Shipyards and coating contractors strip old paint and rust from ships' sides by hand lance, from staging. It is slow and dangerous, and the slurry runs into the dock. They need a tethered wall-climbing robot that strips the steel with ultra-high-pressure water and sucks the slurry away. One operator steers it from the dock floor. Pump, vacuum unit and power supply stay there; two safety winches stand on the ship's deck.

It works in salt spray, on wet steel, over welds and round the bilge. If power fails or someone presses stop, it must stay where it is and the water must be dumped.

The maker is a general machine builder with machining, sheet metal, welding, printing and assembly bays. Regional suppliers offer castings, forgings, mouldings, extrusions, gears, springs, heat treatment, coatings and electronics.

| Need | Target or limit |
|---|---|
| Volume | 200 a year |
| Factory cost; tooling | up to €25,000 each; up to €25,000 in all |
| Climbing | vertical wet steel, friction 0.3 to 0.5, with 80 kg of hoses |
| Speed | 0.12 m/s |
| Stripped width | at least 240 mm a pass |
| Hull curvature | down to 2.5 m radius, any heading |
| Weld beads | 6 mm, on flat and curved plate |
| Size without hoses | up to 1.1 m wide, 0.8 m long |
| Mass without hoses | up to 110 kg |
| Water | 260 MPa, 28 L/min; hose end coned, M14 x 1.5; hose bend at least 200 mm radius |
| Suction | 2 inch cam and groove (A-A-59326); unit draws up to 0.4 bar |
| Supply | 48 V, 900 W |
| Protection | IP67 |
| Fall on the safety wires | 12 kN |
| Pull by hand where it is held | 400 N |

## Design

## What the wall asks for

I allow 85 kg for the robot. With 80 kg of hoses, 834 + 785 = 1,619 N hangs on the tyres. At a friction of 0.3, standing still takes 1,619 / 0.3 = 5.4 kN of pressing force, and climbing takes more. The force must remain when the power goes.

## Four choices that set the layout

| Question | Loses | Why, at the brief's limits | Chosen |
|---|---|---|---|
| Holding on | Vacuum under the shroud | 0.4 bar over a 314 mm bore gives 3.1 kN, not 5.4 | Permanent magnets |
| Chassis | Four wheels on a rigid frame, 620 x 430 mm | Crossing a 2.5 m radius at 45°, one wheel hangs 620 x 430 / 5,000 = 53 mm off | Two rolling drive modules and a magnetic caster |
| Shroud | Ahead of the tyres | Shroud 348 + tyre 250 + caster's swing 244 = 842 mm, over 800 | Between the modules |
| Housings | Die castings | One gear case die, for 400 castings a year, would take much of the tooling money | Milled from block |

## Magnets that clear the welds on flat plate

Each module carries five N52 blocks, 35 x 35 x 105 mm, under its axle. Each is turned a quarter turn from the last, which sends the field toward the hull and needs no iron behind. The caster has five of 25 x 25 x 90 mm. I estimate 3.9 kN for each drive pack and 1.7 kN for the tail, still to be tested. The drive packs sit 15 mm behind the axles, to load the caster.

The drive shells stand 9.5 mm off flat plate, about 7.7 mm once the tyres squash; the tail's stands 8.5 mm off. Going closer would pull harder but catch on a 6 mm bead: from 7 mm off, the tail's would come within 5.5 mm of a 2.5 m curve. The extra 1.5 mm costs the tail some 15 % of its pull, and what is left holds it down with 1.9 times the moment of robot and hoses. Slots raise the drive packs 3 mm as tread wears.

## A drive that can't run back

Lifting alone takes 1,619 x 0.125 / 2 = 101 N m a side. With rolling and skirt drag I estimate 145 N m, and 230 N m when turning on the wall.

A 400 W servo gives 1.27 N m. Through an 8:1 planetary and a 40:1 worm at 45 % efficiency, that is 180 N m, with twice that for short. At 3,000 rpm the 250 mm tyres run at 0.12 m/s. The worm set is rated at 250 N m, so the 360 N m peak, still in the model, must be cut to that before release. Its 4.8° lead is self-locking, and a spring-applied brake backs it up.

The magnets fill the room under the axle, so the worm lies 65 mm above it. A motor in line with the worm would hit the cross tube. A 1:1 spur pair, 2 x 52 teeth of module 1.25, brings the motor down to axle height, under the tube.

Axle and worm run in tapered roller bearings set by shims. Each module rolls ±10° on an 80 mm journal in acetal bushes; the hull asks for 310 / 2,500 rad, or 7.1°.

## A shroud that follows the plate

With the hull curving from side to side, the shroud must rise about 17 mm; its arms allow 21 mm each way. A gimbal ring adds ±8° of pitch and ±4° of roll.

Two 450 N gas struts press it down with 2 x 450 x 0.564 x 238 / 165 = 730 N at mid travel, and 640 N when raised. The jets push back with 340 N, and under an overhang the shroud's weight pulls off about 180 N. Three ball casters keep the nozzles 20 mm off the steel. At 0.4 bar the suction would add 3.1 kN to the balls, so a relief valve holds it to 0.12 bar, or 0.93 kN. A brush skirt with a rubber leaf closes the gap.

## Water at 260 MPa

Eight 0.4 mm nozzles on four arms sweep a 274 mm circle. Their seats are canted 4°, so the jets turn the rotor with 340 N x sin 4° x 0.13 m = 3 N m. A magnet in a copper sleeve brakes it. A spider ties the heads to the hub, so the cant can't change.

At its flats the spindle sees 260 x (17² + 9.5²) / (17² - 9.5²) = 496 MPa of hoop stress, or 756 MPa with the pressure across the wall. Annealed 316 yields near 205, so the pressure parts that we make are 420 hardened to 36 HRC. Their yield at that hardness, and fatigue where bores cross in hub and heads, have to be worked out before release. Water on the 6 mm stem pushes with 7.4 kN, shared by two angular contact bearings in tandem. Leakage leaves through six weep holes above a lip seal.

## Hoses and a fall

The suction pipe is clamped in a saddle on a beam that lies across two frame cheeks, and the safety eye is screwed into the front of the saddle's cap. The eye is 173 mm above the beam's underside, so 12 kN tips the beam with 2.1 kN m. The rearmost M6 on each side then takes 7.7 kN, against 12 kN at proof. The 8 mm wires hold 32 kN at their ferrules, 2.7 times the load.

An elbow lets the pressure hose leave level above the suction pipe. A wire sock carries its weight and holds an end that lets go.

## Materials and processes at 200 a year

| Pieces | Material | Process |
|---|---|---|
| Gear and spur cases, yokes, posts, beam, saddle, tail box, gimbal, magnet carriers | 6061-T6 | milled |
| Frame cheeks, shroud arms, lid guides | 6061-T6 | laser-cut, drilled |
| Bearing caps, cartridge, journal | 6061-T6 | turned |
| Cross tube, rail | 316 | sawn, drilled |
| Shroud | 316 | laser-cut, rolled, welded |
| Magnet shells | 316 | laser-cut, bent, rolled |
| Spindle, hub, heads, seal housing, gland nut | 420 | turned or milled, hardened |
| Drive axles | 420 | turned, hardened, ground |
| Spur gears | 16MnCr5 | hobbed, case-hardened |
| Wheels; tyres | A356; natural rubber | sand-cast, turned; moulded on |
| Covers | 5052 | laser-cut, bent, powder-coated |

Aluminium serves the mass limit: steel housings would weigh nearly three times as much. Tooling money goes mainly to the wheel pattern and tyre mould.

Motors, reducers, worm sets, bearings, seals, magnets, struts, ball casters, nozzles, pressure fittings and servo drives are bought.

## Cables and the stop circuit

One umbilical plugs into the sealed tail box, which holds two servo drives, a contactor and an interface board. Power and encoder cables run to each motor with slack for the roll. Opening either of two stop loops cuts the drives, closes the brakes and withdraws a two-channel water permit, which dumps the water.

## Building and servicing it

Axle, worm wheel and caps go into the gear case first. The worm is then wound in from the rear and held by its cartridge; gear motor, magnet pack, cover and wheels follow. The frame takes caster, tail box, arms, shroud and hose beam, then the modules, posts and rail. For service the module comes off the tube, and the worm comes out rearward once yoke, gear motor, spur case, spur gear and cartridge are off. Grease is changed through a front plug.

## Check against the brief

None of the changes that this table asks for before release is in the model yet: it still has the lower drive packs, the smaller blocks and the 250 mm tyres, and it doesn't set the winches.

| Target | Verdict |
|---|---|
| 200 a year | not shown: the processes suit it, but the machining hours have to be worked out |
| Cost, tooling | not costed; milled and laser-cut pieces save tooling, but both sums are due before release |
| Climbing with 80 kg | missed on the slickest plate, and in turns on any: climbing needs about 0.39 friction, so at 0.3 the winches must take some 500 N. Before release they must therefore be able to pull steadily, at a setting to be worked out for the thickest paint, and to lock with the wires taut when the power fails. Turning at 230 N m a side needs 2 x 230 / 0.125 = 3.7 kN of grip, but the 2 x 145 / 0.125 / 0.39 = 5.9 kN on the tyres gives 3.0 kN at 0.5 friction: the winches' share in turns has to be worked out too |
| 0.12 m/s | met, 0.122 |
| Width 240 mm | met, 274 swept; stripping at full speed to be tested |
| 2.5 m radius | met by the joints' travel: modules roll 7.1° of 10°, the shroud rises 17 mm of 21 and rolls 2.7° of 4°; skirt sealing to be tested |
| 6 mm beads | missed: flat plate leaves 7.7 mm, but a 2.5 m curve, crossed at a slant, comes about 5 mm nearer the drive packs and leaves about 3 mm. Before release these packs must sit 4 mm higher, for the 7 mm that such a curve leaves the tail pack, with bigger blocks to keep their 3.9 kN and larger tyres to lift the gear cases out of their way; the weight, room and wheel torque that this costs have to be worked out |
| 1.1 x 0.8 m | met, 0.97 x 0.68, not counting the loose service lead |
| 110 kg | estimated 85; to be weighed |
| Water | thread met; pressure, flow and hose bend to be tested |
| Suction | relief valve fitted; slurry pick-up at 0.12 bar to be tested; adapter to be gauged against the standard |
| 48 V, 900 W | climbing takes about 630 W at the motor shafts, which leaves 270 W for losses and electronics, to be measured; turning at full speed would take 630 x 230 / 145 = 1,000 W, which misses the limit, so the controller holds turns to half speed, about 500 W; turning peaks to be tested |
| IP67 | to be tested, as is salt spray where stainless steel meets aluminium |
| Holds and dumps on stop | holding not shown on the slickest plate: 0.3 x 5.9 = 1.8 kN of grip against 1.6, and a millimetre of paint takes that margin, so the winches must lock on stop too; both to be tested |
| 12 kN fall | to be proof-tested |
| 400 N hand pull | met by the rail, 151 MPa at mid-span against 205; grip of the posts' clamps on the cross tube to be tested |

Paint is the other weak spot: each further millimetre under the magnets costs roughly a tenth of their pull.

design.py (build123d, millimetres) builds the pieces and their assembly, and ends with product, the parts list, where each made piece names the folder of its shop programs. Its other words: bodies: what moves as one, the first standing still; joins: how the copies of a body hold; joints: a tree, each at 0 in the pose drawn; stops: copies that meet at the end of a range; loops: pins that close a linkage; couples: gears, screws, belts and cables; rolls: how it runs on the floor; cables: drawn only; order: each copy with the way it comes from, and how far; show: about six seconds of the product at work; along: threaded on before the wire is fixed; carries: the load of its use; yearly: how many are made in a year; spec: the ratings, loads, sizes and flows of such a product; drives: what moves each axis; tools: tool points with their payload. Part 1 of 5:

FILE: design.py
"""Hull cleaning robot: a tethered magnetic crawler with a rotating ultra-high-pressure water jet in a suction shroud.

The hull plate is the floor. x runs to the right, y forward (up the ship's side), z away from the steel.
Drive train, each side: servo motor, 8:1 planetary reducer, 1:1 spur pair, self-locking 40:1 worm, through axle, two tyres.
"""

from collections import namedtuple
from math import acos, asin, atan2, cos, degrees, hypot, pi, radians, sin, tan

from build123d import *


# ---------------------------------------------------------------- layout
TYRE_D, TYRE_W, RIM_D = 250, 50, 226
TYRE_KEY_AT, TYRE_KEY_W, TYRE_KEY_DEPTH = 11, 6, 1.5  # two grooves in the rim, either side of its middle, which the rubber fills
AXLE_Z = TYRE_D / 2
MODULE_X = 310  # middle of each drive module
TYRE_X = 84  # middle of each tyre, from the middle of its module
TUBE_Y, TUBE_Z = -170, 198
SHROUD_Y = -78
CASTER_Y, CASTER_TRAIL = -400, 30
ROLL_RANGE, FLOAT_LIFT, PITCH_RANGE, SHROUD_ROLL = 10, 21, 8, 4  # enough for a plate of 2 m radius, at any heading
FIT, SLIP = 0.04, 0.02  # play of a pilot in its bore and of a keyed hub, taken off the shaft
PRESS, END_PLAY = 0.02, 0.2  # a bearing ring's interference (shaft m5, bore N7), and the play beside a plain bush's flange
PITCH = {3: 0.5, 4: 0.7, 5: 0.8, 6: 1, 8: 1.25, 10: 1.5, 12: 1.75, 16: 2}  # ISO coarse threads
CLEAR = {3: 3.4, 4: 4.5, 5: 5.5, 6: 6.6, 8: 9, 10: 11}
CORE = {3: 2.5, 4: 3.3, 5: 4.2, 6: 5, 8: 6.8, 10: 8.5, 12: 10.2, 16: 14}
PIN_HOLE = 8.2  # for an 8 mm pin that is pushed in by hand
FINE = 1.5  # pitch of the gland and pressure threads

# ---------------------------------------------------------------- wheel
CHEVRONS, CHEVRON_DROP, GROOVE_W, GROOVE_DEPTH, GROOVE_DRAFT = 32, 20, 8.5, 4, 33
RIM_WALL, WEB_FROM, WEB_TO, WHEEL_HUB_R, WHEEL_HUB_W = 6, 9, 19, 45, 32
SLEEVE_D, SLEEVE_FLOOR, WHEEL_BORE = 55, 4, 30  # expansion sleeve 30 x 55, tightened to hold 330 N m, which the cast hub bears
WHEEL_X = TYRE_X - TYRE_W / 2  # inner face

# ---------------------------------------------------------------- worm gear, from the axle's centre
WORM_MODULE, WHEEL_TEETH, WORM_Z, BACKLASH = 2.5, 40, 65, 0.4
LEAD_ANGLE, GAP_ANGLE = 4.8, 5.4  # the thread's slope at its pitch line, and where the wheel's tips run
WORM_LEAD = round(pi * WORM_MODULE / cos(radians(LEAD_ANGLE)), 2)
WORM_OD, WORM_ROOT, WORM_NECK, WORM_LENGTH = 34.5, 23.4, 23, 44
WORM_TIP_GAP = 1.9  # width of the thread's groove at its root
WORM_SEAT, WORM_SHOULDER, WORM_BORE, WORM_BEARING_W = 17, 42, 40, 13.25  # tapered roller bearing 30203
WORM_WHEEL_D, WORM_WHEEL_W, WORM_RIM, WORM_WEB, WORM_HUB_D, WORM_HUB_FROM = 106, 24, 82, 12, 58, -20
AXLE_SEAT, AXLE_SHOULDER, AXLE_BEARING_D, AXLE_BEARING_W = 35, 26, 62, 18  # tapered roller bearing 32007
AXLE_MIDDLE, AXLE_COLLAR = 40, 46
AXLE_CENTRE, WORM_CENTRE, WORM_TAP = 5, 4, 10
AXLE_KEY = (12, 8, 40, 5)  # DIN 6885 A: width, height, length, depth in the shaft
GEAR_KEY = (5, 5, 16, 3)
SEAL_D, SEAL_W = 52, 7
SHIM_T = 0.5  # under each cap; picked in steps of 0.05, to give the tapered bearings 0.05 of end play and to centre the wheel under the worm
DRAIN, DRAIN_PITCH, DRAIN_Z = 10, 1, -20  # plug for changing the grease

CASE_W, CASE_Y, CASE_BOTTOM, CASE_CORNER, CASE_TOP, CASE_NOTCH, CASE_BORE = 84, 62, -66, 24, 113.5, 93, 108
CAP_D, CAP_FLANGE, CAP_BOSS, CAP_OUT, CAP_SPIGOT = 128, 6, 76, 12, 10
CAP_FIT = 0.1  # its O-ring takes up the play
CAP_PCD, WORM_CAP_D, WORM_CAP_PCD, WORM_CAP_RECESS = 118, 60, 50, 32
CARTRIDGE_D, CARTRIDGE_L, CARTRIDGE_BORE, CARTRIDGE_FLANGE_D, CARTRIDGE_FLANGE = 48, 18, 33, 70, 5.5  # holds the worm's rear cup
CARTRIDGE_PCD, CARTRIDGE_SINK, CARTRIDGE_TAP = 58, 2.25, 12
WORM_LIFT = 6  # takes the worm out of mesh, inside the cartridge's bore

SPUR_MODULE, SPUR_TEETH, SPUR_W, SPUR_HUB, SPUR_HUB_W, GEAR_BORE = 1.25, 52, 14, 24, 8, 14
SPUR_Y, SPUR_BACKLASH = -69, 0.1  # SPUR_Y: the front face of the teeth
SPUR_CASE_T, SPUR_POCKET, SPUR_POCKET_R, SPUR_TOP, SPUR_BOTTOM = 34, 26, 36, 107, -42
SPUR_REAR = -CASE_Y - SPUR_CASE_T
JOURNAL_SCREWS = [(x, z) for x in (-34, 34) for z in (-34, 34)]
SPUR_SCREWS = [(-33, 98), (33, 98)]
SPUR_DOWEL_HOLE, SPUR_BORE = 4.03, 11
SPUR_DOWELS = [(-24, WORM_Z / 2), (24, WORM_Z / 2)]

# ---------------------------------------------------------------- motor, reducer and roll joint
FRAME, FRAME_CORNER, MOTOR_PILOT, MOTOR_PCD, MOTOR_FLANGE = 60, 79, 50, 70, 6  # 60 mm servo frame, shaft 14
STATOR_L, BRAKE_L, ENCODER_L = 60, 28, 22
REDUCER_L, REDUCER_FLANGE, REDUCER_PILOT, REDUCER_PCD = 80, 8, 40, 52
REDUCER_SHAFT, REDUCER_SHOULDER, REDUCER_KEY = 35, 5, (5, 5, 25, 3)
REDUCER_AT = SPUR_REAR - SPUR_Y + 0.5 + REDUCER_SHAFT  # its face, behind the spur case
PINION_HUB_W = REDUCER_SHAFT + 0.5 - REDUCER_SHOULDER - SPUR_W
MOTOR_Y = SPUR_REAR - REDUCER_AT - REDUCER_L
MOTOR_TAIL = MOTOR_Y - STATOR_L - BRAKE_L - ENCODER_L
PLUG_Z, PLUG_OUT, PLUG_REACH = 12, 11, 30
JOURNAL_D, JOURNAL_L, JOURNAL_FLANGE_D, JOURNAL_FLANGE, JOURNAL_PILOT, JOURNAL_WALL = 80, 71, 114, 10, 70, 8
JOURNAL_BORE, REDUCER_SINK = 10.5, 2.85  # for the screws' heads
BUSH_D, BUSH_L, BUSH_FLANGE_D, BUSH_FLANGE, BUSH_PLAY = 86, 22, 92, 2, 0.3
YOKE_Y = SPUR_REAR - JOURNAL_FLANGE - BUSH_FLANGE  # front face
CLAMP_GAP = 1  # each half of a clamp stands off the middle by this
YOKE_T = YOKE_Y - TUBE_Y - CLAMP_GAP
YOKE_R, YOKE_TOP, YOKE_NECK, YOKE_RECESS, YOKE_RECESS_D = 51, 108, 35, 13, 94
RING_T, RING_GROOVE, RING_SLOT = 2.4, 76.5, 2.65  # spiral retaining ring in a DIN 471 groove
RING_AT = JOURNAL_FLANGE + 2 * BUSH_FLANGE + YOKE_T - YOKE_RECESS + END_PLAY  # from the journal's flange face
STOP_R, STOP_PIN, STOP_DEPTH, KEY_PIN = 54, 12, 26, 8
CLAMP_Z = TUBE_Z - AXLE_Z
CLAMP_SCREWS = [(-24, CLAMP_Z + 27), (24, CLAMP_Z + 27), (-34, CLAMP_Z - 27), (34, CLAMP_Z - 27)]
YOKE_CAP_H, YOKE_CAP_T = 70, 28

# ---------------------------------------------------------------- cover
COVER_W, COVER_T, COVER_BEND = 112, 1.5, 2
COVER_TOP, RIDGE_Y, COVER_REAR = CASE_TOP + COVER_T, 70, -168
NOSE_ANGLE, NOSE_L = 60, 116
SKIRT_REAR, SKIRT_BOTTOM = -146, 24
COVER_SCREWS = [(-28, 52), (28, 52), (0, -20)]
NOSE_PLUG, NOSE_PLUG_D = (30, 66), 12  # across, and down the nose from the ridge
PLATE_W, PLATE_L, PLATE_T, PLATE_AT = 108, 112, 2, 60
HATCH_W, HATCH_L, HATCH_R, CLINCH_HOLE = 78, 80, 8, 5.4
PLATE_SCREWS = [(x * 46, PLATE_AT + y * 46) for x in (-1, 1) for y in (-1, 1)]

# ---------------------------------------------------------------- magnet packs, heights from the hull
# Five like square blocks, each turned a quarter turn from the last (Halbach order), lie on a shallow arc.
# A drive pack's shell stands 9.5 mm off the plate as drawn, and 7.7 mm when the pull has squashed the tyres; the tail's, between hard wheels, 8.5 mm. Both pass over a 6 mm weld on flat plate, and the tail's on a 2.5 m curve too.
# So loaded, each drive pack pulls 3.9 kN and the tail pack 1.7 kN, which holds the tail down with 1.9 times the moment of robot and hoses.
Pack = namedtuple("Pack", "side length gap arc step half deck")  # a block's side and length, and the middle one's height; the arc's radius and angle a block; the carrier's half length and top
DRIVE_PACK, TAIL_PACK = Pack(35, 105, 10.7, 600, 3.8, 106, 55), Pack(25, 90, 9.7, 500, 3.3, 81, 43.5)
MAGNETS, MAGNET_CHAMFER, PACK_SETBACK = 5, 0.5, 15  # the setback loads the caster
POCKET_PLAY, POCKET_END, POCKET_R, POCKET_LEAD, PACK_WALL = 0.4, 2, 4.2, 0.5, 4  # PACK_WALL: how far the carrier stands beyond each end of a block
RELIEF_D, RELIEF_IN = 5, (1.9, 0.2)  # a hole drilled down each corner of a pocket, and how far its centre lies inside the block's corner; it clears a sharp corner by 0.5
POTTING_T, SHELL_T, SHELL_BEND, SHELL_LIP, SHELL_SCREW, SHELL_SCREW_X = 0.4, 0.8, 1, 3, 10, (-30, 30)  # lip and screws: below the carrier's top
PACK_W, MAGNET_CHEEK_T = CASE_W + 2 * CAP_FLANGE, 3  # between the cheeks
LUG_FROM, LUG_TO, LUG_TOP, PACK_SCREW_Z, PACK_SCREW_Y = 58, DRIVE_PACK.half - PACK_SETBACK, 72, 66, (-83, -67, 67, 83)  # lengths from the axle
PACK_ADJUST = 3  # the pack is raised in slots, on a gauge block, as the tread wears

# ---------------------------------------------------------------- frame
TUBE_D, TUBE_WALL, TUBE_L = 40, 4, 952
EYE_FROM_MODULE, EYE_LEAN, EYE_HOLE = 82, 30, 8.5
STRAP_X, STRAP_W, STRAP_EYE = 195, 22, 27
POST_W, POST_T, POST_BOSS, POST_SLIT, POST_SLIT_TOP = 50, 30, 54, 6.4, 80
POST_X = TUBE_L / 2 - POST_W / 2
RAIL_D, RAIL_WALL, RAIL_L, RAIL_Z = 20, 3, 962, 450
POST_H = RAIL_Z - TUBE_Z  # heights on a post run from the tube's centre
POST_WINDOW, POST_SCREW, POST_SCREW_X, POST_SCREW_Z = (20, 92, 196), 8, (-13, 13), 36
LAMP_Z, LAMP_TAP, BRACKET_Z = 224, 12, 212
BRACKET_T, BRACKET_W, BRACKET_UP, BRACKET_OUT = 3, 44, 32, 72
CAMERA_W, CAMERA_L, CAMERA_H, CAMERA_AT = 44, 56, 36, 42

CHEEK_X, CHEEK_T, FLANGE_T, FLANGE_R, FLANGE_FLAT, FLANGE_PCD = 79, 12, 8, 40, 24, 60  # CHEEK_X: the inner faces
FLANGE_ANGLES = (-18, 62, 140, 212)
ARM_Y, ARM_Z = -243, 152  # the arms' pivot
STRUT_TOP, STRUT_FOOT_Y = (-112, 225), -5
BEAM_Y, BEAM_Z, BEAM_L, BEAM_W, BEAM_END_W, BEAM_NOSE, BEAM_T, BEAM_SCREW_Y = -210, 244, 238, 66, 38, 12, 20, (-27, -9, 9, 27)
BOX_Y, BOX_Z, BOX_L, BOX_H, BOX_WALL, BOX_FLOOR = -367, 160, 156, 70, 13, 10
BOX_W = 2 * CHEEK_X
BOX_SCREW_Y, BOX_SCREW_Z = (-55, 55), 5
BLOCK_Z, BLOCK_H, BLOCK_W, BLOCK_SCREW_Y = 114, 34, 64, (-17, 17)  # caster block
CHEEK_OUTLINE = [(-99, 234, 12), (BEAM_Y + BEAM_W / 2 + BEAM_NOSE, BEAM_Z, 0), (-246, BEAM_Z, 4), (-292, 186, 20), (-458, 186, 5), (-440, BLOCK_Z, 12), (-355, BLOCK_Z, 12),
                 (-285, 134, 30), (-232, 139, 20), (-132, 168, 20), (-99, 208, 12)]
CHEEK_WINDOW = [(-218, 212, 10), (-254, 212, 10), (-282, 176, 10), (-218, 176, 10)]

# ---------------------------------------------------------------- suction pipework
PIPE_Z, NODE_Y, BRANCH_ANGLE, BRANCH_D, BRANCH_WALL, BRANCH_L = 300, -170, 45, 42, 2, 75
OUTLET_BORE, OUTLET_L, Y_PLATE_T, Y_PLATE_D = 53, 118, 3, 70
# Cam and groove adapter, 2 inch (A-A-59326): outside, bore and length; the groove's centre from the mouth, its radius and its root; the coupler's gasket
OUTLET_D, ADAPTER_BORE, ADAPTER_L, CAM_GROOVE, CAM_R, CAM_ROOT, CAM_GASKET = 63, 45, 36, 21.5, 11.1, 52.4, (50.8, 66.7, 6.35)
SADDLE_W, SADDLE_SCREW_X, SADDLE_SHOULDER, SADDLE_RIDGE = 108, (-43, 43), 29, 44
HORN_TOP, HORN_HEAD, HORN_W, HORN_T = 137, 97, 40, 38  # heights from the pipe's centre; HORN_T: the neck under the head
SAFETY_Z, SAFETY_TAP, WHIP_Z, WHIP_TAP = (HORN_TOP + HORN_HEAD) / 2, 32, 100, 25
SADDLE_SCREWS, SADDLE_FEET = ([(x, way * y) for x in SADDLE_SCREW_X for way in (-1, 1)] for y in (9, 23))
COUPLER_D, COUPLER_Y, COUPLER_L, SHANK_L = 73, -250, 84, 72
HOSE_D, HOSE_BORE, BRANCH_HOSE_D, HOSE_GRIP = 72, 63, 50, 30

# ---------------------------------------------------------------- shroud, from the hull under its centre
WALL_R, WALL_T, RIM_R, RIM_IN, RIM_Z, RIM_T = 160, 2, 174, 157, 22, 6
LID_R, LID_Z, LID_T, GASKET_T, GASKET_GAP = 154, 114, 6, 2, 1.6  # washers in the gasket keep the gap
LID_TOP = LID_Z + LID_T
TOP_RING_R, TOP_RING_IN, TOP_RING_T = 162, 120, 6
TOP_RING_Z = LID_Z - GASKET_GAP - TOP_RING_T
LID_PCD, LID_SCREW_ANGLES, GUIDE_ANGLES, BLANKING_SCREWS = 260, (60, 120, 205, 270, 335), (30, 150), [(-62, 98), (62, 98)]
GUIDE_SCREW_R, GASKET_HOLE = 145, 12.4
STUD_R, EAR_R, BALL_CASTER_D, BALL_CASTER_H, BALL_D = 204, 28, 45, 52, 30
STUD_ANGLES, BRACKET_SKEWS = (90, 230, 310), (0, 22, -22)  # the rear balls stand far enough back to ride a 6 mm weld in reverse
BRACKET_H, BRACKET_WIDE, BRACKET_BOLT, BRACKET_SCREW, GUIDE_T, GUIDE_H = 20, 20, 66, 97, 10, 12  # bolt and screw: inward from the stud
PORT_X, PORT_Y, PORT_H, VACUUM_TAP = 122, 10, 48, (102, -33)
# The relief valve holds the shroud to 0.12 bar, whatever the hose draws; each ball then carries 520 N at most
VALVE_AT, VALVE_THREAD, VALVE_PITCH, VALVE_D, VALVE_H, VALVE_NUT = (0, -90), 41.9, 2.309, 48, 18, (50, 7)  # G1 1/4
# The skirt is a ring brush. Its bristles, 40 long and flared 30 degrees, reach 14 mm beyond a flat plate when free, and can lie over by 11 more;
# on a 2 m radius the plate lies from 10 nearer to 11 further off. A rubber leaf among them holds the air back, and lets in just enough to carry the slurry.
SKIRT_Z, SKIRT_T, SKIRT_FLARE, SKIRT_BACK, SKIRT_FLANGE = 20, 4, 30, 6.5, 1  # the bristles' root and thickness; the width of their steel back, and its flange's thickness
SKIRT_RING_IN, SKIRT_RING_R, SKIRT_RING_T, SKIRT_PCD, SKIRT_SCREWS = 161, 173, 5, 334, 12
ARM_T, ARM_H, ARM_GAP, TIE_AT, TIE_D, TIE_TAP = 10, 22, 1, -32, 16, 12
ARM_X = CHEEK_X - ARM_GAP - END_PLAY - ARM_T / 2
TRUNNION_AT, TIP_AT, PITCH_STOP_AT = SHROUD_Y - ARM_Y, STRUT_FOOT_Y - ARM_Y, -30
FLOAT_RANGE = round(degrees(asin(FLOAT_LIFT / TRUNNION_AT)), 1)
GIMBAL_BORE, GIMBAL_X, GIMBAL_Y, GIMBAL_LUG = 70, ARM_X - ARM_T / 2 - ARM_GAP - END_PLAY, 50, (-38, 12)
STOP_DOWEL, STOP_SLEEVE, STOP_TAP, GIMBAL_STOP_Y = (6, 28), (6.4, 12, 11), 15.5, -15
TRUNNION_T, TRUNNION_W, TRUNNION_TOP, TRUNNION_SCREW_X = 12, 36, 12, (-12, 12)
TRUNNION_Y = GIMBAL_Y + ARM_GAP + END_PLAY + TRUNNION_T / 2
STRUT_L = hypot(STRUT_FOOT_Y - STRUT_TOP[0], ARM_Z - STRUT_TOP[1])
STRUT_TRAVEL, STRUT_EYE_W = 20, 10  # travel each way
STRUT_X = ARM_X - ARM_T / 2 - STRUT_EYE_W / 2 - END_PLAY

# ---------------------------------------------------------------- swivel and rotor, heights from the hull
SWIVEL_FLANGE_D, SWIVEL_FLANGE, SWIVEL_D, SWIVEL_PILOT, SWIVEL_FOOT, SWIVEL_TOP = 92, 8, 66, 56, 94, 162
SWIVEL_PCD, HOUSING_PCD, HOUSING_FLANGE, HOUSING_D, HOUSING_TOP = 78, 56, 8, 40, 223
# Two 7204 in tandem share the water's 7 kN of thrust, for about 2,000 hours; a 6204 guides the stem
SPINDLE_D, SPINDLE_BEARING_D, SPINDLE_BEARING_W, LOWER_BEARING = 20, 47, 14, 102
SPINDLE_SEAT = SPINDLE_D + PRESS / 2  # k5, for ball bearings
COLLAR_D, COLLAR_L, BRAKE_MAGNET, BRAKE_BORE = 28, 14, (38, 12), 39.5  # the eddy-current brake, sealed in between the bearings
COLLAR_Z = LOWER_BEARING + 2 * SPINDLE_BEARING_W
UPPER_BEARING = COLLAR_Z + COLLAR_L
BEARING_TOP = UPPER_BEARING + SPINDLE_BEARING_W
LIP_SEAL_D, LIP_SEAL_W, LOWER_SEAL, LEAK_Z, LEAK_ROOM, WEEP_D = 35, 6, SWIVEL_FOOT + 1.5, 165, 24, 3  # LEAK_Z: the top of the upper lip seal
SPINDLE_FOOT, SPINDLE_THREAD, SPINDLE_NOSE, SPINDLE_RELIEF, SPINDLE_FLATS, SPINDLE_NECK = 66, 20, 5.5, (17.6, 3.15), 17, 166
SPINDLE_BORE, SPINDLE_DRILL, STEM_D, STEM_TOP, STEM_BORE, STEM_DRILL = 9.5, 95, 6, 194.5, 3.2, 32
NUT_Z, NUT_L, NUT_THREAD, NUT_THREAD_L, NUT_NOSE, NUT_BORE, NUT_PIN = 169, 13, 18, 8, 16, 6.5, 2.5  # gland nut
DISC_D, DISC_T, DISC_BORE, DISC_FLOAT, UHP_SEAL_D, UHP_SEAL_L = 14, 3, 6.03, 0.3, 12, 8
DISC_Z = NUT_Z + NUT_L
UHP_SEAL_Z = DISC_Z + DISC_T
# Coned pressure ports: thread, pitch, depth, the mouth of the 60 degree seat, the passage behind it, the weep hole between seat and thread, and the fitting's tube and its bore
Port = namedtuple("Port", "size pitch depth seat passage weep tube bore")
INLET_PORT, HOSE_PORT = Port(26, FINE, 16, 9.5, 5, 2, 14.3, 4.8), Port(14, FINE, 12, 7.5, 4, 2, 9.5, 3.2)
ARM_PORT, NOZZLE_PORT = Port(20, FINE, 14, 7.5, 4, 2, 9.5, 3.2), Port(8, 1, 9.5, 4.5, 3, 1.5, 5.4, 1.6)
# A steel riser and elbow lead the water over the Y-junction, so that the hose leaves level and nowhere bends tighter than the 200 mm that it allows
ELBOW_Z, ELBOW_DROP, ELBOW_TOP, ELBOW_W, ELBOW_FACE, ELBOW_HEADING = 363, 30, 12, 36, 22, -120  # ELBOW_Z: the outlet's axis, from which drop and top run
RISER_L = ELBOW_Z - ELBOW_DROP - HOUSING_TOP
HUB_W, HUB_FOOT, HUB_SHOULDER, HUB_NECK, HUB_TOP, ROTOR_Z, ROTOR_ARMS, ROTOR_TURN = 60, 30, 61, 40, 82, 45, 4, 45
HUB_SEAL_D, HUB_SEAL_SEAT, HUB_SEAL_L = 13, 3, 3.6
# Eight 0.4 mm nozzles pass 28 L/min at 260 MPa and push with 340 N. Their cant gives 3.1 N m, which seal, water and brake use up at about 1,300 rpm.
HEAD_R, HEAD_L, HEAD_W, HEAD_H, NOZZLE_AT, NOZZLE_CANT = 94, 52, 30, 2 * (HUB_SHOULDER - ROTOR_Z), (30, 43), 4
ARM_LENGTH = HEAD_R - HUB_W / 2
SPIDER_T, SPIDER_PITCH, HEAD_SCREW_AT, HEAD_SCREW_Y = 4, 44, sum(NOZZLE_AT) / 2, (-9, 9)

# ---------------------------------------------------------------- caster, heights from the hull
# The body rocks on a pin through the stem's foot, so both wheels and the magnets stay on the plate; a 2 m radius, crossed at 45 degrees, takes 6.5 degrees.
CASTER_D, CASTER_W, CASTER_AXLE_D, CASTER_BOSS, CASTER_CROWN, CASTER_NECK = 100, 26, 20, 66, 93, 44
CASTER_BODY_W = TAIL_PACK.length + 2 * PACK_WALL
CASTER_ROLL, ROCKER_Z, ROCKER_PIN, ROCKER_BUSH_D, ROCKER_BUSH_L, ROCKER_FLANGE = 10, 80, 12, 14, 12, (20, 1)
STEM_FOOT_D, STEM_FOOT_TOP, STEM_FLATS, STEM_COLLAR = 48, 92, 40, 32
FORK_FLOOR, FORK_REAR, FORK_FRONT, FORK_GAP = 67, -13, 67, STEM_FLATS + 2 * (ROCKER_FLANGE[1] + END_PLAY)  # rear and front: from the wheels' axle
# Two 7205 back to back bear 52 mm apart. Climbing over a 6 mm weld puts at most 180 N m on them: 4.4 kN on the lower, which is rated 7.5 at rest, and 100 MPa in the stem.
STEM_SEAT, STEM_BEARING_D, STEM_BEARING_W = 25, 52, 15
STEM_WASHER_T, STEM_TAP, CASTER_TAP = 4, 18, 16

# ---------------------------------------------------------------- tail box, from the middle of its underside
BOX_LID_T, LID_EDGE = 2.5, 4.5
CORD_D, CORD_AT, CORD_GROOVE_W, CORD_GROOVE_DEPTH = 2.4, 9.5, 3, 1.9  # the lid's O-ring, inside its screws
LID_SCREWS = [(x * (BOX_W / 2 - LID_EDGE), y * (BOX_L / 2 - 14)) for x in (-1, 1) for y in (-1, 0, 1)] + [(x * 28, y * (BOX_L / 2 - LID_EDGE)) for x in (-1, 1) for y in (-1, 1)]
ENTRY_Z, SENSOR_Y, POWER_Y, SIGNAL_Y, SERVICE_X, UMBILICAL_X = 48, 34, -17, -50, 12, -42
SENSOR_HOLE, SENSOR_SCREWS = 12, [(y, z) for y in (-22, 22) for z in (-13, 13)]
DRIVE_AT, DRIVE_W, DRIVE_L, DRIVE_H, DRIVE_HOLES = [(-30, -36), (30, -36)], 54, 54, 30, [(-22, -22), (22, 22)]
CONTACTOR_AT, CONTACTOR_HOLES = (47, 30), [(0, -24), (0, 24)]
BOARD_AT, BOARD_W, BOARD_L, BOARD_T, BOARD_LIFT = (-17, 28), 92, 66, 1.6, 8
BOARD_HOLES = [(x * (BOARD_W / 2 - 4), y * (BOARD_L / 2 - 4)) for x in (-1, 1) for y in (-1, 1)]
BOARD_PLUGS = {"supply": (-33.5, -28), "umbilical": (-14.5, -28), "left drive": (9.5, -28), "right drive": (28.5, -28), "service": (41.5, -12.5), "sensor": (41.5, 6), "contactor": (41.5, 16.5),
               "camera": (-42, 5)}


# ================================================================ helpers
RIGHT, LEFT, FORE, AFT, UP, DOWN = (1, 0, 0), (-1, 0, 0), (0, 1, 0), (0, -1, 0), (0, 0, 1), (0, 0, -1)


def at(x, y, z, way=UP, across=None):
    """A place whose z axis points along way."""
    return Location(Plane((x, y, z), across or (UP if abs(way[0]) > 0.99 else RIGHT), way))


def polar(r, angle):
    return r * cos(radians(angle)), r * sin(radians(angle))


def circle_of(pcd, count, start=0):
    return [polar(pcd / 2, start + 360 * k / count) for k in range(count)]


def outline(corners, plane=Plane.XY):
    """A polygon; a third number rounds that corner."""
    with BuildSketch() as sketch:
        Polygon(*[c[:2] for c in corners], align=None)
        for x, y, r in (c for c in corners if len(c) > 2 and c[2]):
            fillet(sketch.vertices().sort_by_distance((x, y, 0))[0], r)
    face = sketch.face()
    return plane * (face if face.normal_at().Z > 0 else -face)


def section(*corners):
    """The half section (r, z) of a round piece; a third number chamfers that corner."""
    points = []
    for before, corner, after in zip(corners[-1:] + corners[:-1], corners, corners[1:] + corners[:1]):
        here = Vector(corner[:2])
        points += [here + (Vector(n[:2]) - here).normalized() * corner[2] for n in (before, after)] if len(corner) > 2 else [here]
    return outline([(p.X, p.Y) for p in points], Plane.XZ)


def holes(places, d, depth, lead=0.0):
    """Plain holes that run against each place's z axis; lead is a chamfer at the mouth."""
    with Locations(*places):
        Cylinder(d / 2, depth, align=(Align.CENTER, Align.CENTER, Align.MAX), mode=Mode.SUBTRACT)
        if lead:
            Cone(d / 2, d / 2 + lead, lead, align=(Align.CENTER, Align.CENTER, Align.MAX), mode=Mode.SUBTRACT)


def drilled(places, d, depth):
    """Blind holes that end in the point of a 118 degree drill."""
    holes(places, d, depth)
    with Locations(*[p * Pos(0, 0, -depth) for p in places]):
        Cone(0, d / 2, d / 2 / tan(radians(59)), align=(Align.CENTER, Align.CENTER, Align.MAX), mode=Mode.SUBTRACT)


def core_depth(depth, pitch):
    return round(depth + 2 * pitch, 1)


def tapped(places, size, depth, pitch=None):
    """Blind threads, with the tap drill's hole beyond them."""
    holes(places, size, depth)
    holes(places, size - pitch if pitch else CORE[size], core_depth(depth, pitch or PITCH[size]))


def seat_floor(port):
    """How deep in a port its seat begins."""
    return core_depth(port.depth, port.pitch)


def pressure_port(place, port, length, weep, wall):
    """A coned port and its passage. Its weep hole comes in through a wall that lies so far off, the way given in the port's own axes."""
    tapped([place], port.size, port.depth, port.pitch)
    with Locations(place * Pos(0, 0, -seat_floor(port))):
        Cone(0, port.seat / 2, port.seat / 2 / tan(radians(30)), align=(Align.CENTER, Align.CENTER, Align.MAX), mode=Mode.SUBTRACT)
    holes([place], port.passage, length)
    holes([weep_place(place, port, weep, wall)], port.weep, wall)


def weep_place(place, port, weep, wall):
    return place * at(weep[0] * wall, weep[1] * wall, -port.depth - port.pitch, weep)


def strip(start, heading, steps, t, plane=Plane.XY):
    """The section of a bent strip. The path is its underside; a step is a flat length, or (angle, inner radius), positive toward its upper side."""
    here, lower, upper = Vector(start), [], []
    side = lambda a: Vector(polar(t, a + 90))
    for step in steps:
        if isinstance(step, tuple):
            angle, r = step
            reach = r + t if angle > 0 else -r
            centre = here + Vector(polar(reach, heading + 90))
            ways = (heading, heading + angle / 2, heading + angle)
            points = [centre - Vector(polar(reach, a + 90)) for a in ways]
            lower.append(Edge.make_three_point_arc(*points))
            upper.append(Edge.make_three_point_arc(*[p + side(a) for p, a in zip(points, ways)]))
            here, heading = points[-1], heading + angle
        else:
            there = here + Vector(polar(step, heading))
            lower.append(Edge.make_line(here, there))
            upper.append(Edge.make_line(here + side(heading), there + side(heading)))
            here = there
    ends = [Edge.make_line(lower[k] @ u, upper[k] @ u) for k, u in ((0, 0), (-1, 1))]
    return plane * Face(Wire(lower + upper + ends))


def tooth_half(module, teeth, backlash, radius, helix=0.0):
    """The angle that half an involute tooth of 20 degrees spans at a radius."""
    r = module * teeth / 2 / cos(radians(helix))
    pressure = atan2(tan(radians(20)), cos(radians(helix)))
    roll = lambda a: tan(a) - a
    return degrees(pi / 2 / teeth - backlash / 2 / r + roll(pressure) - roll(acos(min(r * cos(pressure) / radius, 1))))


def gear_outline(module, teeth, backlash):
    """Involute teeth, with a tooth on +x."""
    r = module * teeth / 2
    root, tip = r - 1.25 * module, r + module
    half = lambda q: tooth_half(module, teeth, backlash, q)
    edges = []
    for k in range(teeth):
        a, step = 360 * k / teeth, 360 / teeth
        flank = lambda way: [polar(q, a + way * half(q)) for q in (root, r, tip)]
        edges += [Edge.make_three_point_arc(*flank(-1)), Edge.make_line(flank(-1)[2], flank(1)[2]), Edge.make_three_point_arc(*flank(1)[::-1]),
                  Edge.make_line(flank(1)[0], polar(root, a + step - half(root)))]
    return Face(Wire(edges))


def keyway_top(bore, key):
    return bore / 2 - key[3] + key[1] + 0.3


def keyway(bore, key, length):
    """A keyway through a hub along z, toward +x."""
    Box(keyway_top(bore, key), key[0], 2 * length, align=(Align.MIN, Align.CENTER, Align.CENTER), mode=Mode.SUBTRACT)


def key_outline(key, plane):
    with BuildSketch() as sketch:
        SlotOverall(key[2], key[0])
    return plane * sketch.face()


def key_seat(d, z, key):
    """The floor of a key's seat in a shaft along z, toward +x."""
    return Plane((d / 2 - key[3], 0, z), UP, RIGHT)


def hexagon(across, z, plane=Plane.XY):
    return outline(circle_of(across / cos(radians(30)), 6), plane.offset(z))


CAP_SCREWS = circle_of(CAP_PCD, 8, 22.5)
WORM_CAP_SCREWS = circle_of(WORM_CAP_PCD, 4, 45)
CARTRIDGE_SCREWS = circle_of(CARTRIDGE_PCD, 6)
REDUCER_SCREWS = circle_of(REDUCER_PCD, 4, 45)
MOTOR_SCREWS = circle_of(MOTOR_PCD, 4, 45)
PACK_SCREWS = [(y, PACK_SCREW_Z - AXLE_Z) for y in PACK_SCREW_Y]  # from the axle
FLANGE_SCREWS = [polar(FLANGE_PCD / 2, a) for a in FLANGE_ANGLES]
SWIVEL_SCREWS = circle_of(SWIVEL_PCD, 6, 30)
HOUSING_SCREWS = circle_of(HOUSING_PCD, 6)
SPIDER_SCREWS = [(x * SPIDER_PITCH / 2, y * SPIDER_PITCH / 2) for x in (-1, 1) for y in (-1, 1)]
SKIRT_HOLES = circle_of(SKIRT_PCD, SKIRT_SCREWS, 15)
RING_SCREWS = [polar(LID_PCD / 2, a) for a in LID_SCREW_ANGLES + GUIDE_ANGLES] + [polar(GUIDE_SCREW_R, a) for a in GUIDE_ANGLES]
STUD_PLACES = [Rot(0, 0, a) * Pos(STUD_R, 0) * Rot(0, 0, 180 + skew) for a, skew in zip(STUD_ANGLES, BRACKET_SKEWS)]  # x runs along each bracket
RING_BOLTS, BRACKET_SCREWS = ([tuple((p * Pos(x, 0)).position)[:2] for p in STUD_PLACES] for x in (BRACKET_BOLT, BRACKET_SCREW))
PORTS = [(-PORT_X, PORT_Y), (PORT_X, PORT_Y)]
EYE_X = [m + e for m in (-MODULE_X, MODULE_X) for e in (-EYE_FROM_MODULE, EYE_FROM_MODULE)]
EYE_WAY = (0, -sin(radians(EYE_LEAN)), cos(radians(EYE_LEAN)))
AXLE_KEY_AT = (WORM_HUB_FROM + AXLE_SHOULDER) / 2
WORM_GEAR_FROM, WORM_END = SPUR_Y + SPUR_HUB_W, SPUR_Y - SPUR_W + 0.5
WORM_KEY_AT = (WORM_GEAR_FROM + WORM_END) / 2
NOSE = Pos(0, RIDGE_Y, COVER_TOP) * Rot(-NOSE_ANGLE, 0, 0)  # on the nose's outer face, y running down it


# ================================================================ wheels and covers
def rim_line(middle):
    """The half section of the rim's face, with its two grooves, about a height."""
    r, near, far = RIM_D / 2, TYRE_KEY_AT - TYRE_KEY_W / 2, TYRE_KEY_AT + TYRE_KEY_W / 2
    half = [(r, near), (r - TYRE_KEY_DEPTH, near), (r - TYRE_KEY_DEPTH, far), (r, far), (r, TYRE_W / 2 - 1), (r - 1, TYRE_W / 2)]
    return [(x, middle - z) for x, z in half[::-1]] + [(x, middle + z) for x, z in half]


def make_tyre():
    """Solid rubber of 70 Shore A with a chevron tread, vulcanised onto the blasted and primed rim; the axis is z."""
    def chevron(r, w):
        reach = TYRE_W / 2 + 2
        drop = CHEVRON_DROP * reach / (TYRE_W / 2)
        edge = [(-drop / 2, -reach), (drop / 2, 0), (-drop / 2, reach)]
        return outline([(-u - w / 2, v) for u, v in edge] + [(-u + w / 2, v) for u, v in edge[::-1]], Plane.YZ.offset(r))
    flare = 2 * tan(radians(GROOVE_DRAFT)) / cos(atan2(CHEVRON_DROP, TYRE_W / 2))
    floor = TYRE_D / 2 - GROOVE_DEPTH
    with BuildPart() as groove:
        loft([chevron(floor, GROOVE_W - flare * GROOVE_DEPTH / 2), chevron(floor + 2 * GROOVE_DEPTH, GROOVE_W + flare * 1.5 * GROOVE_DEPTH)], ruled=True)
    with BuildPart() as tyre:
        revolve(section((TYRE_D / 2, TYRE_W / 2, 1.5), (TYRE_D / 2, -TYRE_W / 2, 1.5), *rim_line(0)), Axis.Z)
        with PolarLocations(0, CHEVRONS, 180 / CHEVRONS):
            add(groove.part, mode=Mode.SUBTRACT)
    return tyre.part


def wheel_pockets(reach=0.0):
    """The dishes on both sides of the web, with the draft that the sand needs."""
    lean, rim = tan(radians(2)), RIM_D / 2 - RIM_WALL
    dish = lambda floor, mouth: [(WHEEL_HUB_R + (TYRE_W - abs(mouth - floor)) * lean, mouth), (WHEEL_HUB_R + TYRE_W * lean, floor, 6),
                                 (rim - TYRE_W * lean / 2, floor, 6), (rim - (TYRE_W / 2 - abs(mouth - floor)) * lean, mouth)]
    return [outline(dish(WEB_FROM, -reach), Plane.XZ), outline(dish(WEB_TO, TYRE_W + reach), Plane.XZ)]


def make_wheel():
    """Dished wheel; z runs outward from its inner face."""
    with BuildPart() as wheel:
        revolve(section((WHEEL_BORE / 2, 0, 1), *rim_line(TYRE_W / 2), (RIM_D / 4, TYRE_W), (RIM_D / 4, WHEEL_HUB_W),
                        (SLEEVE_D / 2, WHEEL_HUB_W, 1), (SLEEVE_D / 2, SLEEVE_FLOOR), (WHEEL_BORE / 2, SLEEVE_FLOOR)), Axis.Z)
        for dish in wheel_pockets():
            revolve(dish, Axis.Z, mode=Mode.SUBTRACT)
    return wheel.part


RIDGE_SETBACK = (COVER_BEND + COVER_T) * tan(radians(NOSE_ANGLE / 2))
COVER_FLAT_W = COVER_W - 2 * (COVER_BEND + COVER_T)  # between the two side bends
NOSE_W = COVER_W - 2 * COVER_T - 0.4
SKIRT_FRONT = RIDGE_Y - RIDGE_SETBACK - 2  # where the side bends end
SKIRT_NOTCH = COVER_BEND + COVER_T + 2.5
nose_y = lambda z: RIDGE_Y + (COVER_TOP - z) / tan(radians(NOSE_ANGLE))
COVER_SIDE = [(SKIRT_REAR, COVER_TOP - COVER_BEND - COVER_T), (SKIRT_REAR, SKIRT_BOTTOM, 8), (nose_y(SKIRT_BOTTOM), SKIRT_BOTTOM, 3),
              (nose_y(COVER_TOP - SKIRT_NOTCH), COVER_TOP - SKIRT_NOTCH), (SKIRT_FRONT, COVER_TOP - SKIRT_NOTCH), (SKIRT_FRONT, COVER_TOP - COVER_BEND - COVER_T)]
NOSE_NOTCH = RIDGE_SETBACK + 3


def make_cover():
    """One sheet: flat top, sloping nose with a hatch to the worm cap, and two side skirts. Built round the module's axle."""
    with BuildPart() as cover:
        spine = [RIDGE_Y - RIDGE_SETBACK - COVER_REAR, (-NOSE_ANGLE, COVER_BEND), NOSE_L - RIDGE_SETBACK]
        extrude(strip((COVER_REAR, CASE_TOP), 0, spine, COVER_T, Plane.YZ), COVER_FLAT_W / 2, both=True)
        with Locations(NOSE * Pos(0, NOSE_NOTCH, 0)):
            Box(NOSE_W, NOSE_L - NOSE_NOTCH, COVER_T, align=(Align.CENTER, Align.MIN, Align.MAX))
        for way in (-1, 1):
            across = Plane((0, SKIRT_REAR, 0), (way, 0, 0), (0, -way, 0))
            extrude(strip((COVER_FLAT_W / 2, CASE_TOP), 0, [(-90, COVER_BEND)], COVER_T, across), SKIRT_FRONT - SKIRT_REAR, dir=FORE)
            extrude(outline(COVER_SIDE, Plane.YZ.offset(way * COVER_W / 2)), COVER_T, dir=(-way, 0, 0))
        holes([at(x, y, COVER_TOP) for x, y in COVER_SCREWS], CLEAR[5], COVER_T)
        with BuildSketch(Plane(NOSE)):
            with Locations((0, PLATE_AT)):
                RectangleRounded(HATCH_W, HATCH_L, HATCH_R)
            with Locations(*PLATE_SCREWS):
                Circle(CLINCH_HOLE / 2)
        extrude(amount=-COVER_T, mode=Mode.SUBTRACT)
    return cover.part


def make_right_nose_plate():
    """Shuts the hatch and takes the knocks; y runs down the nose from the ridge."""
    with BuildPart() as plate:
        with BuildSketch():
            with Locations((0, PLATE_AT)):
                RectangleRounded(PLATE_W, PLATE_L, 3)
            with Locations(*PLATE_SCREWS):
                Circle(CLEAR[4] / 2, mode=Mode.SUBTRACT)
        extrude(amount=PLATE_T)
    return plate.part


def make_left_nose_plate():
    """The same, with the hole for a blanking grommet."""
    with BuildPart() as plate:
        add(make_right_nose_plate())
        holes([at(*NOSE_PLUG, PLATE_T)], NOSE_PLUG_D, PLATE_T)
    return plate.part


# ================================================================ worm gearbox
CASE_OUTLINE = [(CASE_Y, CASE_TOP, 3), (42, CASE_TOP, 2), (42, CASE_NOTCH, 10), (-10, CASE_NOTCH, 10), (-10, CASE_TOP, 2), (-CASE_Y, CASE_TOP, 3),
                (-CASE_Y, CASE_BOTTOM + CASE_CORNER), (CASE_CORNER - CASE_Y, CASE_BOTTOM, 10), (CASE_Y - CASE_CORNER, CASE_BOTTOM, 10), (CASE_Y, CASE_BOTTOM + CASE_CORNER, 10)]
WORM_ROOM = CASE_Y + WORM_SHOULDER  # the depth of the wide bore, from the rear


def make_gear_case():
    """The backbone of a module, filled with grease. The axle runs along x, the worm along y above it.
    The worm's bore is wide from the rear up to the front cup: with both its cones on, the worm lifts out of mesh there and is drawn out rearward."""
    with BuildPart() as case:
        extrude(outline(CASE_OUTLINE, Plane.YZ), CASE_W / 2, both=True)
        for way in (-1, 1):
            holes([at(way * CASE_W / 2, 0, 0, (way, 0, 0))], CASE_BORE, CASE_W / 2, lead=1)
            tapped([at(way * CASE_W / 2, y, z, (way, 0, 0)) for y, z in CAP_SCREWS], 5, 13)
        holes([at(0, CASE_Y, WORM_Z, FORE)], WORM_BORE, CASE_Y, lead=1)
        holes([at(0, -CASE_Y, WORM_Z, AFT)], CARTRIDGE_D, WORM_ROOM, lead=0.5)
        tapped([at(x, -CASE_Y, WORM_Z + z, AFT) for x, z in CARTRIDGE_SCREWS], 4, CARTRIDGE_TAP)
        tapped([at(x, CASE_Y, WORM_Z + z, FORE) for x, z in WORM_CAP_SCREWS], 5, 12)
        tapped([at(x, -CASE_Y, z, AFT) for x, z in JOURNAL_SCREWS + SPUR_SCREWS], 6, 13.5)
        holes([at(x, -CASE_Y, z, AFT) for x, z in SPUR_DOWELS], 4, 8, lead=0.3)
        tapped([at(x, y, CASE_TOP) for x, y in COVER_SCREWS], 5, 11)
        holes([at(0, CASE_Y, DRAIN_Z, FORE)], DRAIN, CASE_Y)
    return case.part


CAP_IN = AXLE_SHOULDER - CASE_W / 2  # where the bearing starts, from the case's side
CAP_GROOVE = (CASE_BORE - 3.8, -7, 3.15)  # O-ring groove: diameter, start, width


def make_bearing_cap():
    """Carries one axle bearing and its lip seal; z runs outward from the case's side."""
    spigot, (root, start, width) = (CASE_BORE - CAP_FIT) / 2, CAP_GROOVE
    seat, shoulder, floor = (AXLE_BEARING_D - PRESS) / 2, CAP_IN + AXLE_BEARING_W, CAP_OUT - 2
    with BuildPart() as cap:
        revolve(section((seat, CAP_IN + 3, 1), (CAP_BOSS / 2, CAP_IN + 3, 1), (CAP_BOSS / 2, -CAP_SPIGOT), (spigot, -CAP_SPIGOT, 1),
                        (spigot, start), (root / 2, start), (root / 2, start + width), (spigot, start + width), (spigot, SHIM_T),
                        (CAP_D / 2, SHIM_T, 0.5), (CAP_D / 2, CAP_FLANGE, 0.5), (CAP_BOSS / 2, CAP_FLANGE), (CAP_BOSS / 2, CAP_OUT, 1),
                        (AXLE_SEAT / 2 + 1, CAP_OUT), (AXLE_SEAT / 2 + 1, floor), (SEAL_D / 2, floor), (SEAL_D / 2, shoulder, 0.5), (seat, shoulder)), Axis.Z)
        holes([at(x, y, CAP_FLANGE) for x, y in CAP_SCREWS], CLEAR[5], CAP_FLANGE)
    return cap.part


WORM_CAP_IN = WORM_SHOULDER + WORM_BEARING_W - CASE_Y
WORM_CAP_GROOVE = (WORM_BORE - 3.1, -4.8, 2.65)


def make_worm_cap():
    """Holds the worm's front bearing and closes the bore; z runs forward from the case's front."""
    spigot, (root, start, width) = (WORM_BORE - FIT) / 2, WORM_CAP_GROOVE
    with BuildPart() as cap:
        revolve(section((0, WORM_CAP_IN + 2), (WORM_CAP_RECESS / 2, WORM_CAP_IN + 2), (WORM_CAP_RECESS / 2, WORM_CAP_IN), (spigot, WORM_CAP_IN, 0.5), (spigot, start), (root / 2, start), (root / 2, start + width),
                        (spigot, start + width), (spigot, SHIM_T), (WORM_CAP_D / 2, SHIM_T, 0.5), (WORM_CAP_D / 2, CAP_FLANGE, 0.5), (0, CAP_FLANGE)), Axis.Z)
        holes([at(x, y, CAP_FLANGE) for x, y in WORM_CAP_SCREWS], CLEAR[5], CAP_FLANGE)
    return cap.part


def make_worm_cartridge():
    """Carries the worm's rear cup, and lies inside the spur case; z runs rearward from the gear case. Its six screws share 7 kN of thrust at peak torque."""
    spigot, flange = (CARTRIDGE_D - FIT) / 2, CARTRIDGE_FLANGE_D / 2
    with BuildPart() as cartridge:
        revolve(section((WORM_BORE / 2, -CARTRIDGE_L, 0.5), (spigot, -CARTRIDGE_L, 0.5), (spigot, 0), (flange, 0, 0.5), (flange, CARTRIDGE_FLANGE, 0.5),
                        (CARTRIDGE_BORE / 2, CARTRIDGE_FLANGE), (CARTRIDGE_BORE / 2, WORM_CAP_IN), (WORM_BORE / 2, WORM_CAP_IN)), Axis.Z)
        holes([at(x, y, CARTRIDGE_FLANGE) for x, y in CARTRIDGE_SCREWS], CLEAR[4], CARTRIDGE_FLANGE, lead=CARTRIDGE_SINK)
    return cartridge.part


def shim(bore, d, screws):
    with BuildPart() as part:
        with BuildSketch():
            Circle(d / 2)
            Circle(bore / 2 + 0.15, mode=Mode.SUBTRACT)
            with Locations(*screws):
                Circle(CLEAR[5] / 2, mode=Mode.SUBTRACT)
        extrude(amount=SHIM_T)
    return part.part


def make_cap_shim():
    """Sets the axle's bearings."""
    return shim(CASE_BORE, CAP_D, CAP_SCREWS)


def make_worm_shim():
    """Sets the worm's bearings."""
    return shim(WORM_BORE, WORM_CAP_D, WORM_CAP_SCREWS)


AXLE_END = WHEEL_X + WHEEL_HUB_W


def make_axle():
    """Through axle along z: wheel seats, bearing seats with the seals' tracks, and the keyed seat of the worm wheel."""
    end, seat, middle = (WHEEL_BORE - FIT) / 2, (AXLE_SEAT + PRESS) / 2, (AXLE_MIDDLE - SLIP) / 2
    with BuildPart() as axle:
        revolve(section((0, -AXLE_END), (end, -AXLE_END, 1), (end, -WHEEL_X), (seat, -WHEEL_X, 1), (seat, -AXLE_SHOULDER), (AXLE_COLLAR / 2, -AXLE_SHOULDER, 0.5),
                        (AXLE_COLLAR / 2, WORM_HUB_FROM, 0.5), (middle, WORM_HUB_FROM), (middle, AXLE_SHOULDER, 0.5), (seat, AXLE_SHOULDER),
                        (seat, WHEEL_X, 1), (end, WHEEL_X), (end, AXLE_END, 1), (0, AXLE_END)), Axis.Z)
        for way in (-1, 1):  # centre holes for turning and grinding
            with Locations(at(0, 0, way * AXLE_END, (0, 0, way))):
                Cone(0, AXLE_CENTRE / 2, AXLE_CENTRE / 2 / tan(radians(30)), align=(Align.CENTER, Align.CENTER, Align.MAX), mode=Mode.SUBTRACT)
        extrude(key_outline(AXLE_KEY, key_seat(AXLE_MIDDLE, AXLE_KEY_AT, AXLE_KEY)), AXLE_KEY[1], mode=Mode.SUBTRACT)
    return axle.part


WORM_FRONT = WORM_SHOULDER + 12
WHEEL_PITCH_R = WORM_MODULE * WHEEL_TEETH / 2 / cos(radians(LEAD_ANGLE))

def make_worm():
    """Of a bought, matched set: hardened, with ground flanks. One start, right hand, along z; its rear end takes the upper spur gear."""
    seat, end = (WORM_SEAT + PRESS) / 2, (GEAR_BORE - SLIP) / 2
    root, top = WORM_ROOT / 2, WORM_OD / 2 + 0.3
    mouth = WORM_TIP_GAP / 2 + (top - root) * tan(radians(20))
    with BuildPart() as turn:
        groove = section((root, -WORM_TIP_GAP / 2), (top, -mouth), (top, mouth), (root, WORM_TIP_GAP / 2))
        sweep(groove, Edge.make_helix(WORM_LEAD, WORM_LEAD, root), is_frenet=True)
    with BuildPart() as worm:
        revolve(section((0, WORM_END), (end, WORM_END, 0.5), (end, WORM_GEAR_FROM), (seat, WORM_GEAR_FROM, 0.5), (seat, -WORM_SHOULDER), (WORM_NECK / 2, -WORM_SHOULDER, 0.5),
                        (WORM_NECK / 2, -WORM_LENGTH / 2), (WORM_OD / 2, -WORM_LENGTH / 2, 2), (WORM_OD / 2, WORM_LENGTH / 2, 2), (WORM_NECK / 2, WORM_LENGTH / 2),
                        (WORM_NECK / 2, WORM_SHOULDER, 0.5), (seat, WORM_SHOULDER), (seat, WORM_FRONT, 0.5), (0, WORM_FRONT)), Axis.Z)
        with Locations(at(0, 0, WORM_FRONT)):  # centre hole
            Cone(0, WORM_CENTRE / 2, WORM_CENTRE / 2 / tan(radians(30)), align=(Align.CENTER, Align.CENTER, Align.MAX), mode=Mode.SUBTRACT)
        for k in range(-4, 4):
            with Locations((0, 0, k * WORM_LEAD)):
                add(turn.part, mode=Mode.SUBTRACT)
        extrude(key_outline(GEAR_KEY, key_seat(GEAR_BORE, WORM_KEY_AT, GEAR_KEY)), GEAR_KEY[1], mode=Mode.SUBTRACT)
        tapped([at(0, 0, WORM_END, DOWN)], 5, WORM_TAP)
    return worm.part


def make_worm_wheel():
    """The set's bronze wheel, along z. Its throated teeth wrap the worm and meet it along lines: 370 MPa at 180 N m, where this bronze bears 520."""
    worm_axis, face, web, rim, hub, top = Axis((WORM_Z, 0, 0), FORE), WORM_WHEEL_W / 2, WORM_WEB / 2, WORM_RIM / 2, WORM_HUB_D / 2, AXLE_SHOULDER - 0.1
    radii = [WHEEL_PITCH_R + k * WORM_MODULE for k in (-1.25, 0, 1.25)]
    flank = lambda way: [polar(r, way * (180 / WHEEL_TEETH - tooth_half(WORM_MODULE, WHEEL_TEETH, BACKLASH, r, LEAD_ANGLE))) for r in radii]
    with BuildSketch() as gap_section:
        with BuildLine():
            for way in (-1, 1):
                ThreePointArc(*flank(way))
            for k in (0, -1):
                Line(flank(-1)[k], flank(1)[k])
        make_face()
    with BuildPart() as gap:  # the worm's thread, drawn as a slanted ring
        revolve(gap_section.face().rotate(worm_axis, -60), worm_axis, 120)
    with BuildPart() as wheel:
        revolve(section((0, WORM_HUB_FROM), (hub, WORM_HUB_FROM, 1), (hub, -web, 2), (rim, -web, 2), (rim, -face), (WORM_WHEEL_D / 2, -face, 2),
                        (WORM_WHEEL_D / 2, face, 2), (rim, face), (rim, web, 2), (hub, web, 2), (hub, top, 1), (0, top)), Axis.Z)
        Torus(WORM_Z, WORM_Z - WHEEL_PITCH_R - WORM_MODULE, mode=Mode.SUBTRACT)
        with PolarLocations(0, WHEEL_TEETH, 180 / WHEEL_TEETH):
            add(gap.part.rotate(Axis.X, -GAP_ANGLE), mode=Mode.SUBTRACT)
        holes([at(0, 0, top), at(0, 0, WORM_HUB_FROM, DOWN)], AXLE_MIDDLE, AXLE_SHOULDER, lead=1)
        keyway(AXLE_MIDDLE, AXLE_KEY, AXLE_SHOULDER)
    return wheel.part


def spur_gear_with(hub):
    """Teeth from z = 0, the hub beyond them."""
    with BuildPart() as gear:
        extrude(gear_outline(SPUR_MODULE, SPUR_TEETH, SPUR_BACKLASH), SPUR_W, dir=UP)
        revolve(section((0, SPUR_W), (SPUR_HUB / 2, SPUR_W), (SPUR_HUB / 2, SPUR_W + hub, 0.5), (0, SPUR_W + hub)), Axis.Z)
        holes([at(0, 0, SPUR_W + hub), at(0, 0, 0, DOWN)], GEAR_BORE, SPUR_W + hub, lead=0.5)
        keyway(GEAR_BORE, GEAR_KEY, SPUR_W + hub)
    return gear.part


def make_spur_gear():
    """On the worm."""
    return spur_gear_with(SPUR_HUB_W)


def make_pinion():
    """On the reducer, with a hub as long as its shaft."""
    return spur_gear_with(PINION_HUB_W)


def make_spur_case():
    """Open toward z = 0, where it is sealed to the gear case with flange compound; y is the module's z."""
    with BuildPart() as case:
        with BuildSketch():
            with Locations((0, (SPUR_TOP + SPUR_BOTTOM) / 2)):
                RectangleRounded(CASE_W, SPUR_TOP - SPUR_BOTTOM, 4)
        extrude(amount=SPUR_CASE_T)
        with BuildSketch() as pocket:
            with Locations((0, 0), (0, WORM_Z)):
                Circle(SPUR_POCKET_R)
            fillet(pocket.vertices().filter_by_position(Axis.Y, WORM_Z / 2 - 1, WORM_Z / 2 + 1), 2)
        extrude(amount=SPUR_POCKET, mode=Mode.SUBTRACT)
        holes([at(0, 0, SPUR_CASE_T)], JOURNAL_PILOT, SPUR_CASE_T, lead=0.5)
        holes([at(x, y, SPUR_CASE_T) for x, y in JOURNAL_SCREWS + SPUR_SCREWS], CLEAR[6], SPUR_CASE_T)
        holes([at(x, y, SPUR_CASE_T) for x, y in SPUR_SCREWS], SPUR_BORE, 6)
        holes([at(x, y, 0, DOWN) for x, y in SPUR_DOWELS], SPUR_DOWEL_HOLE, 8, lead=0.3)
    return case.part
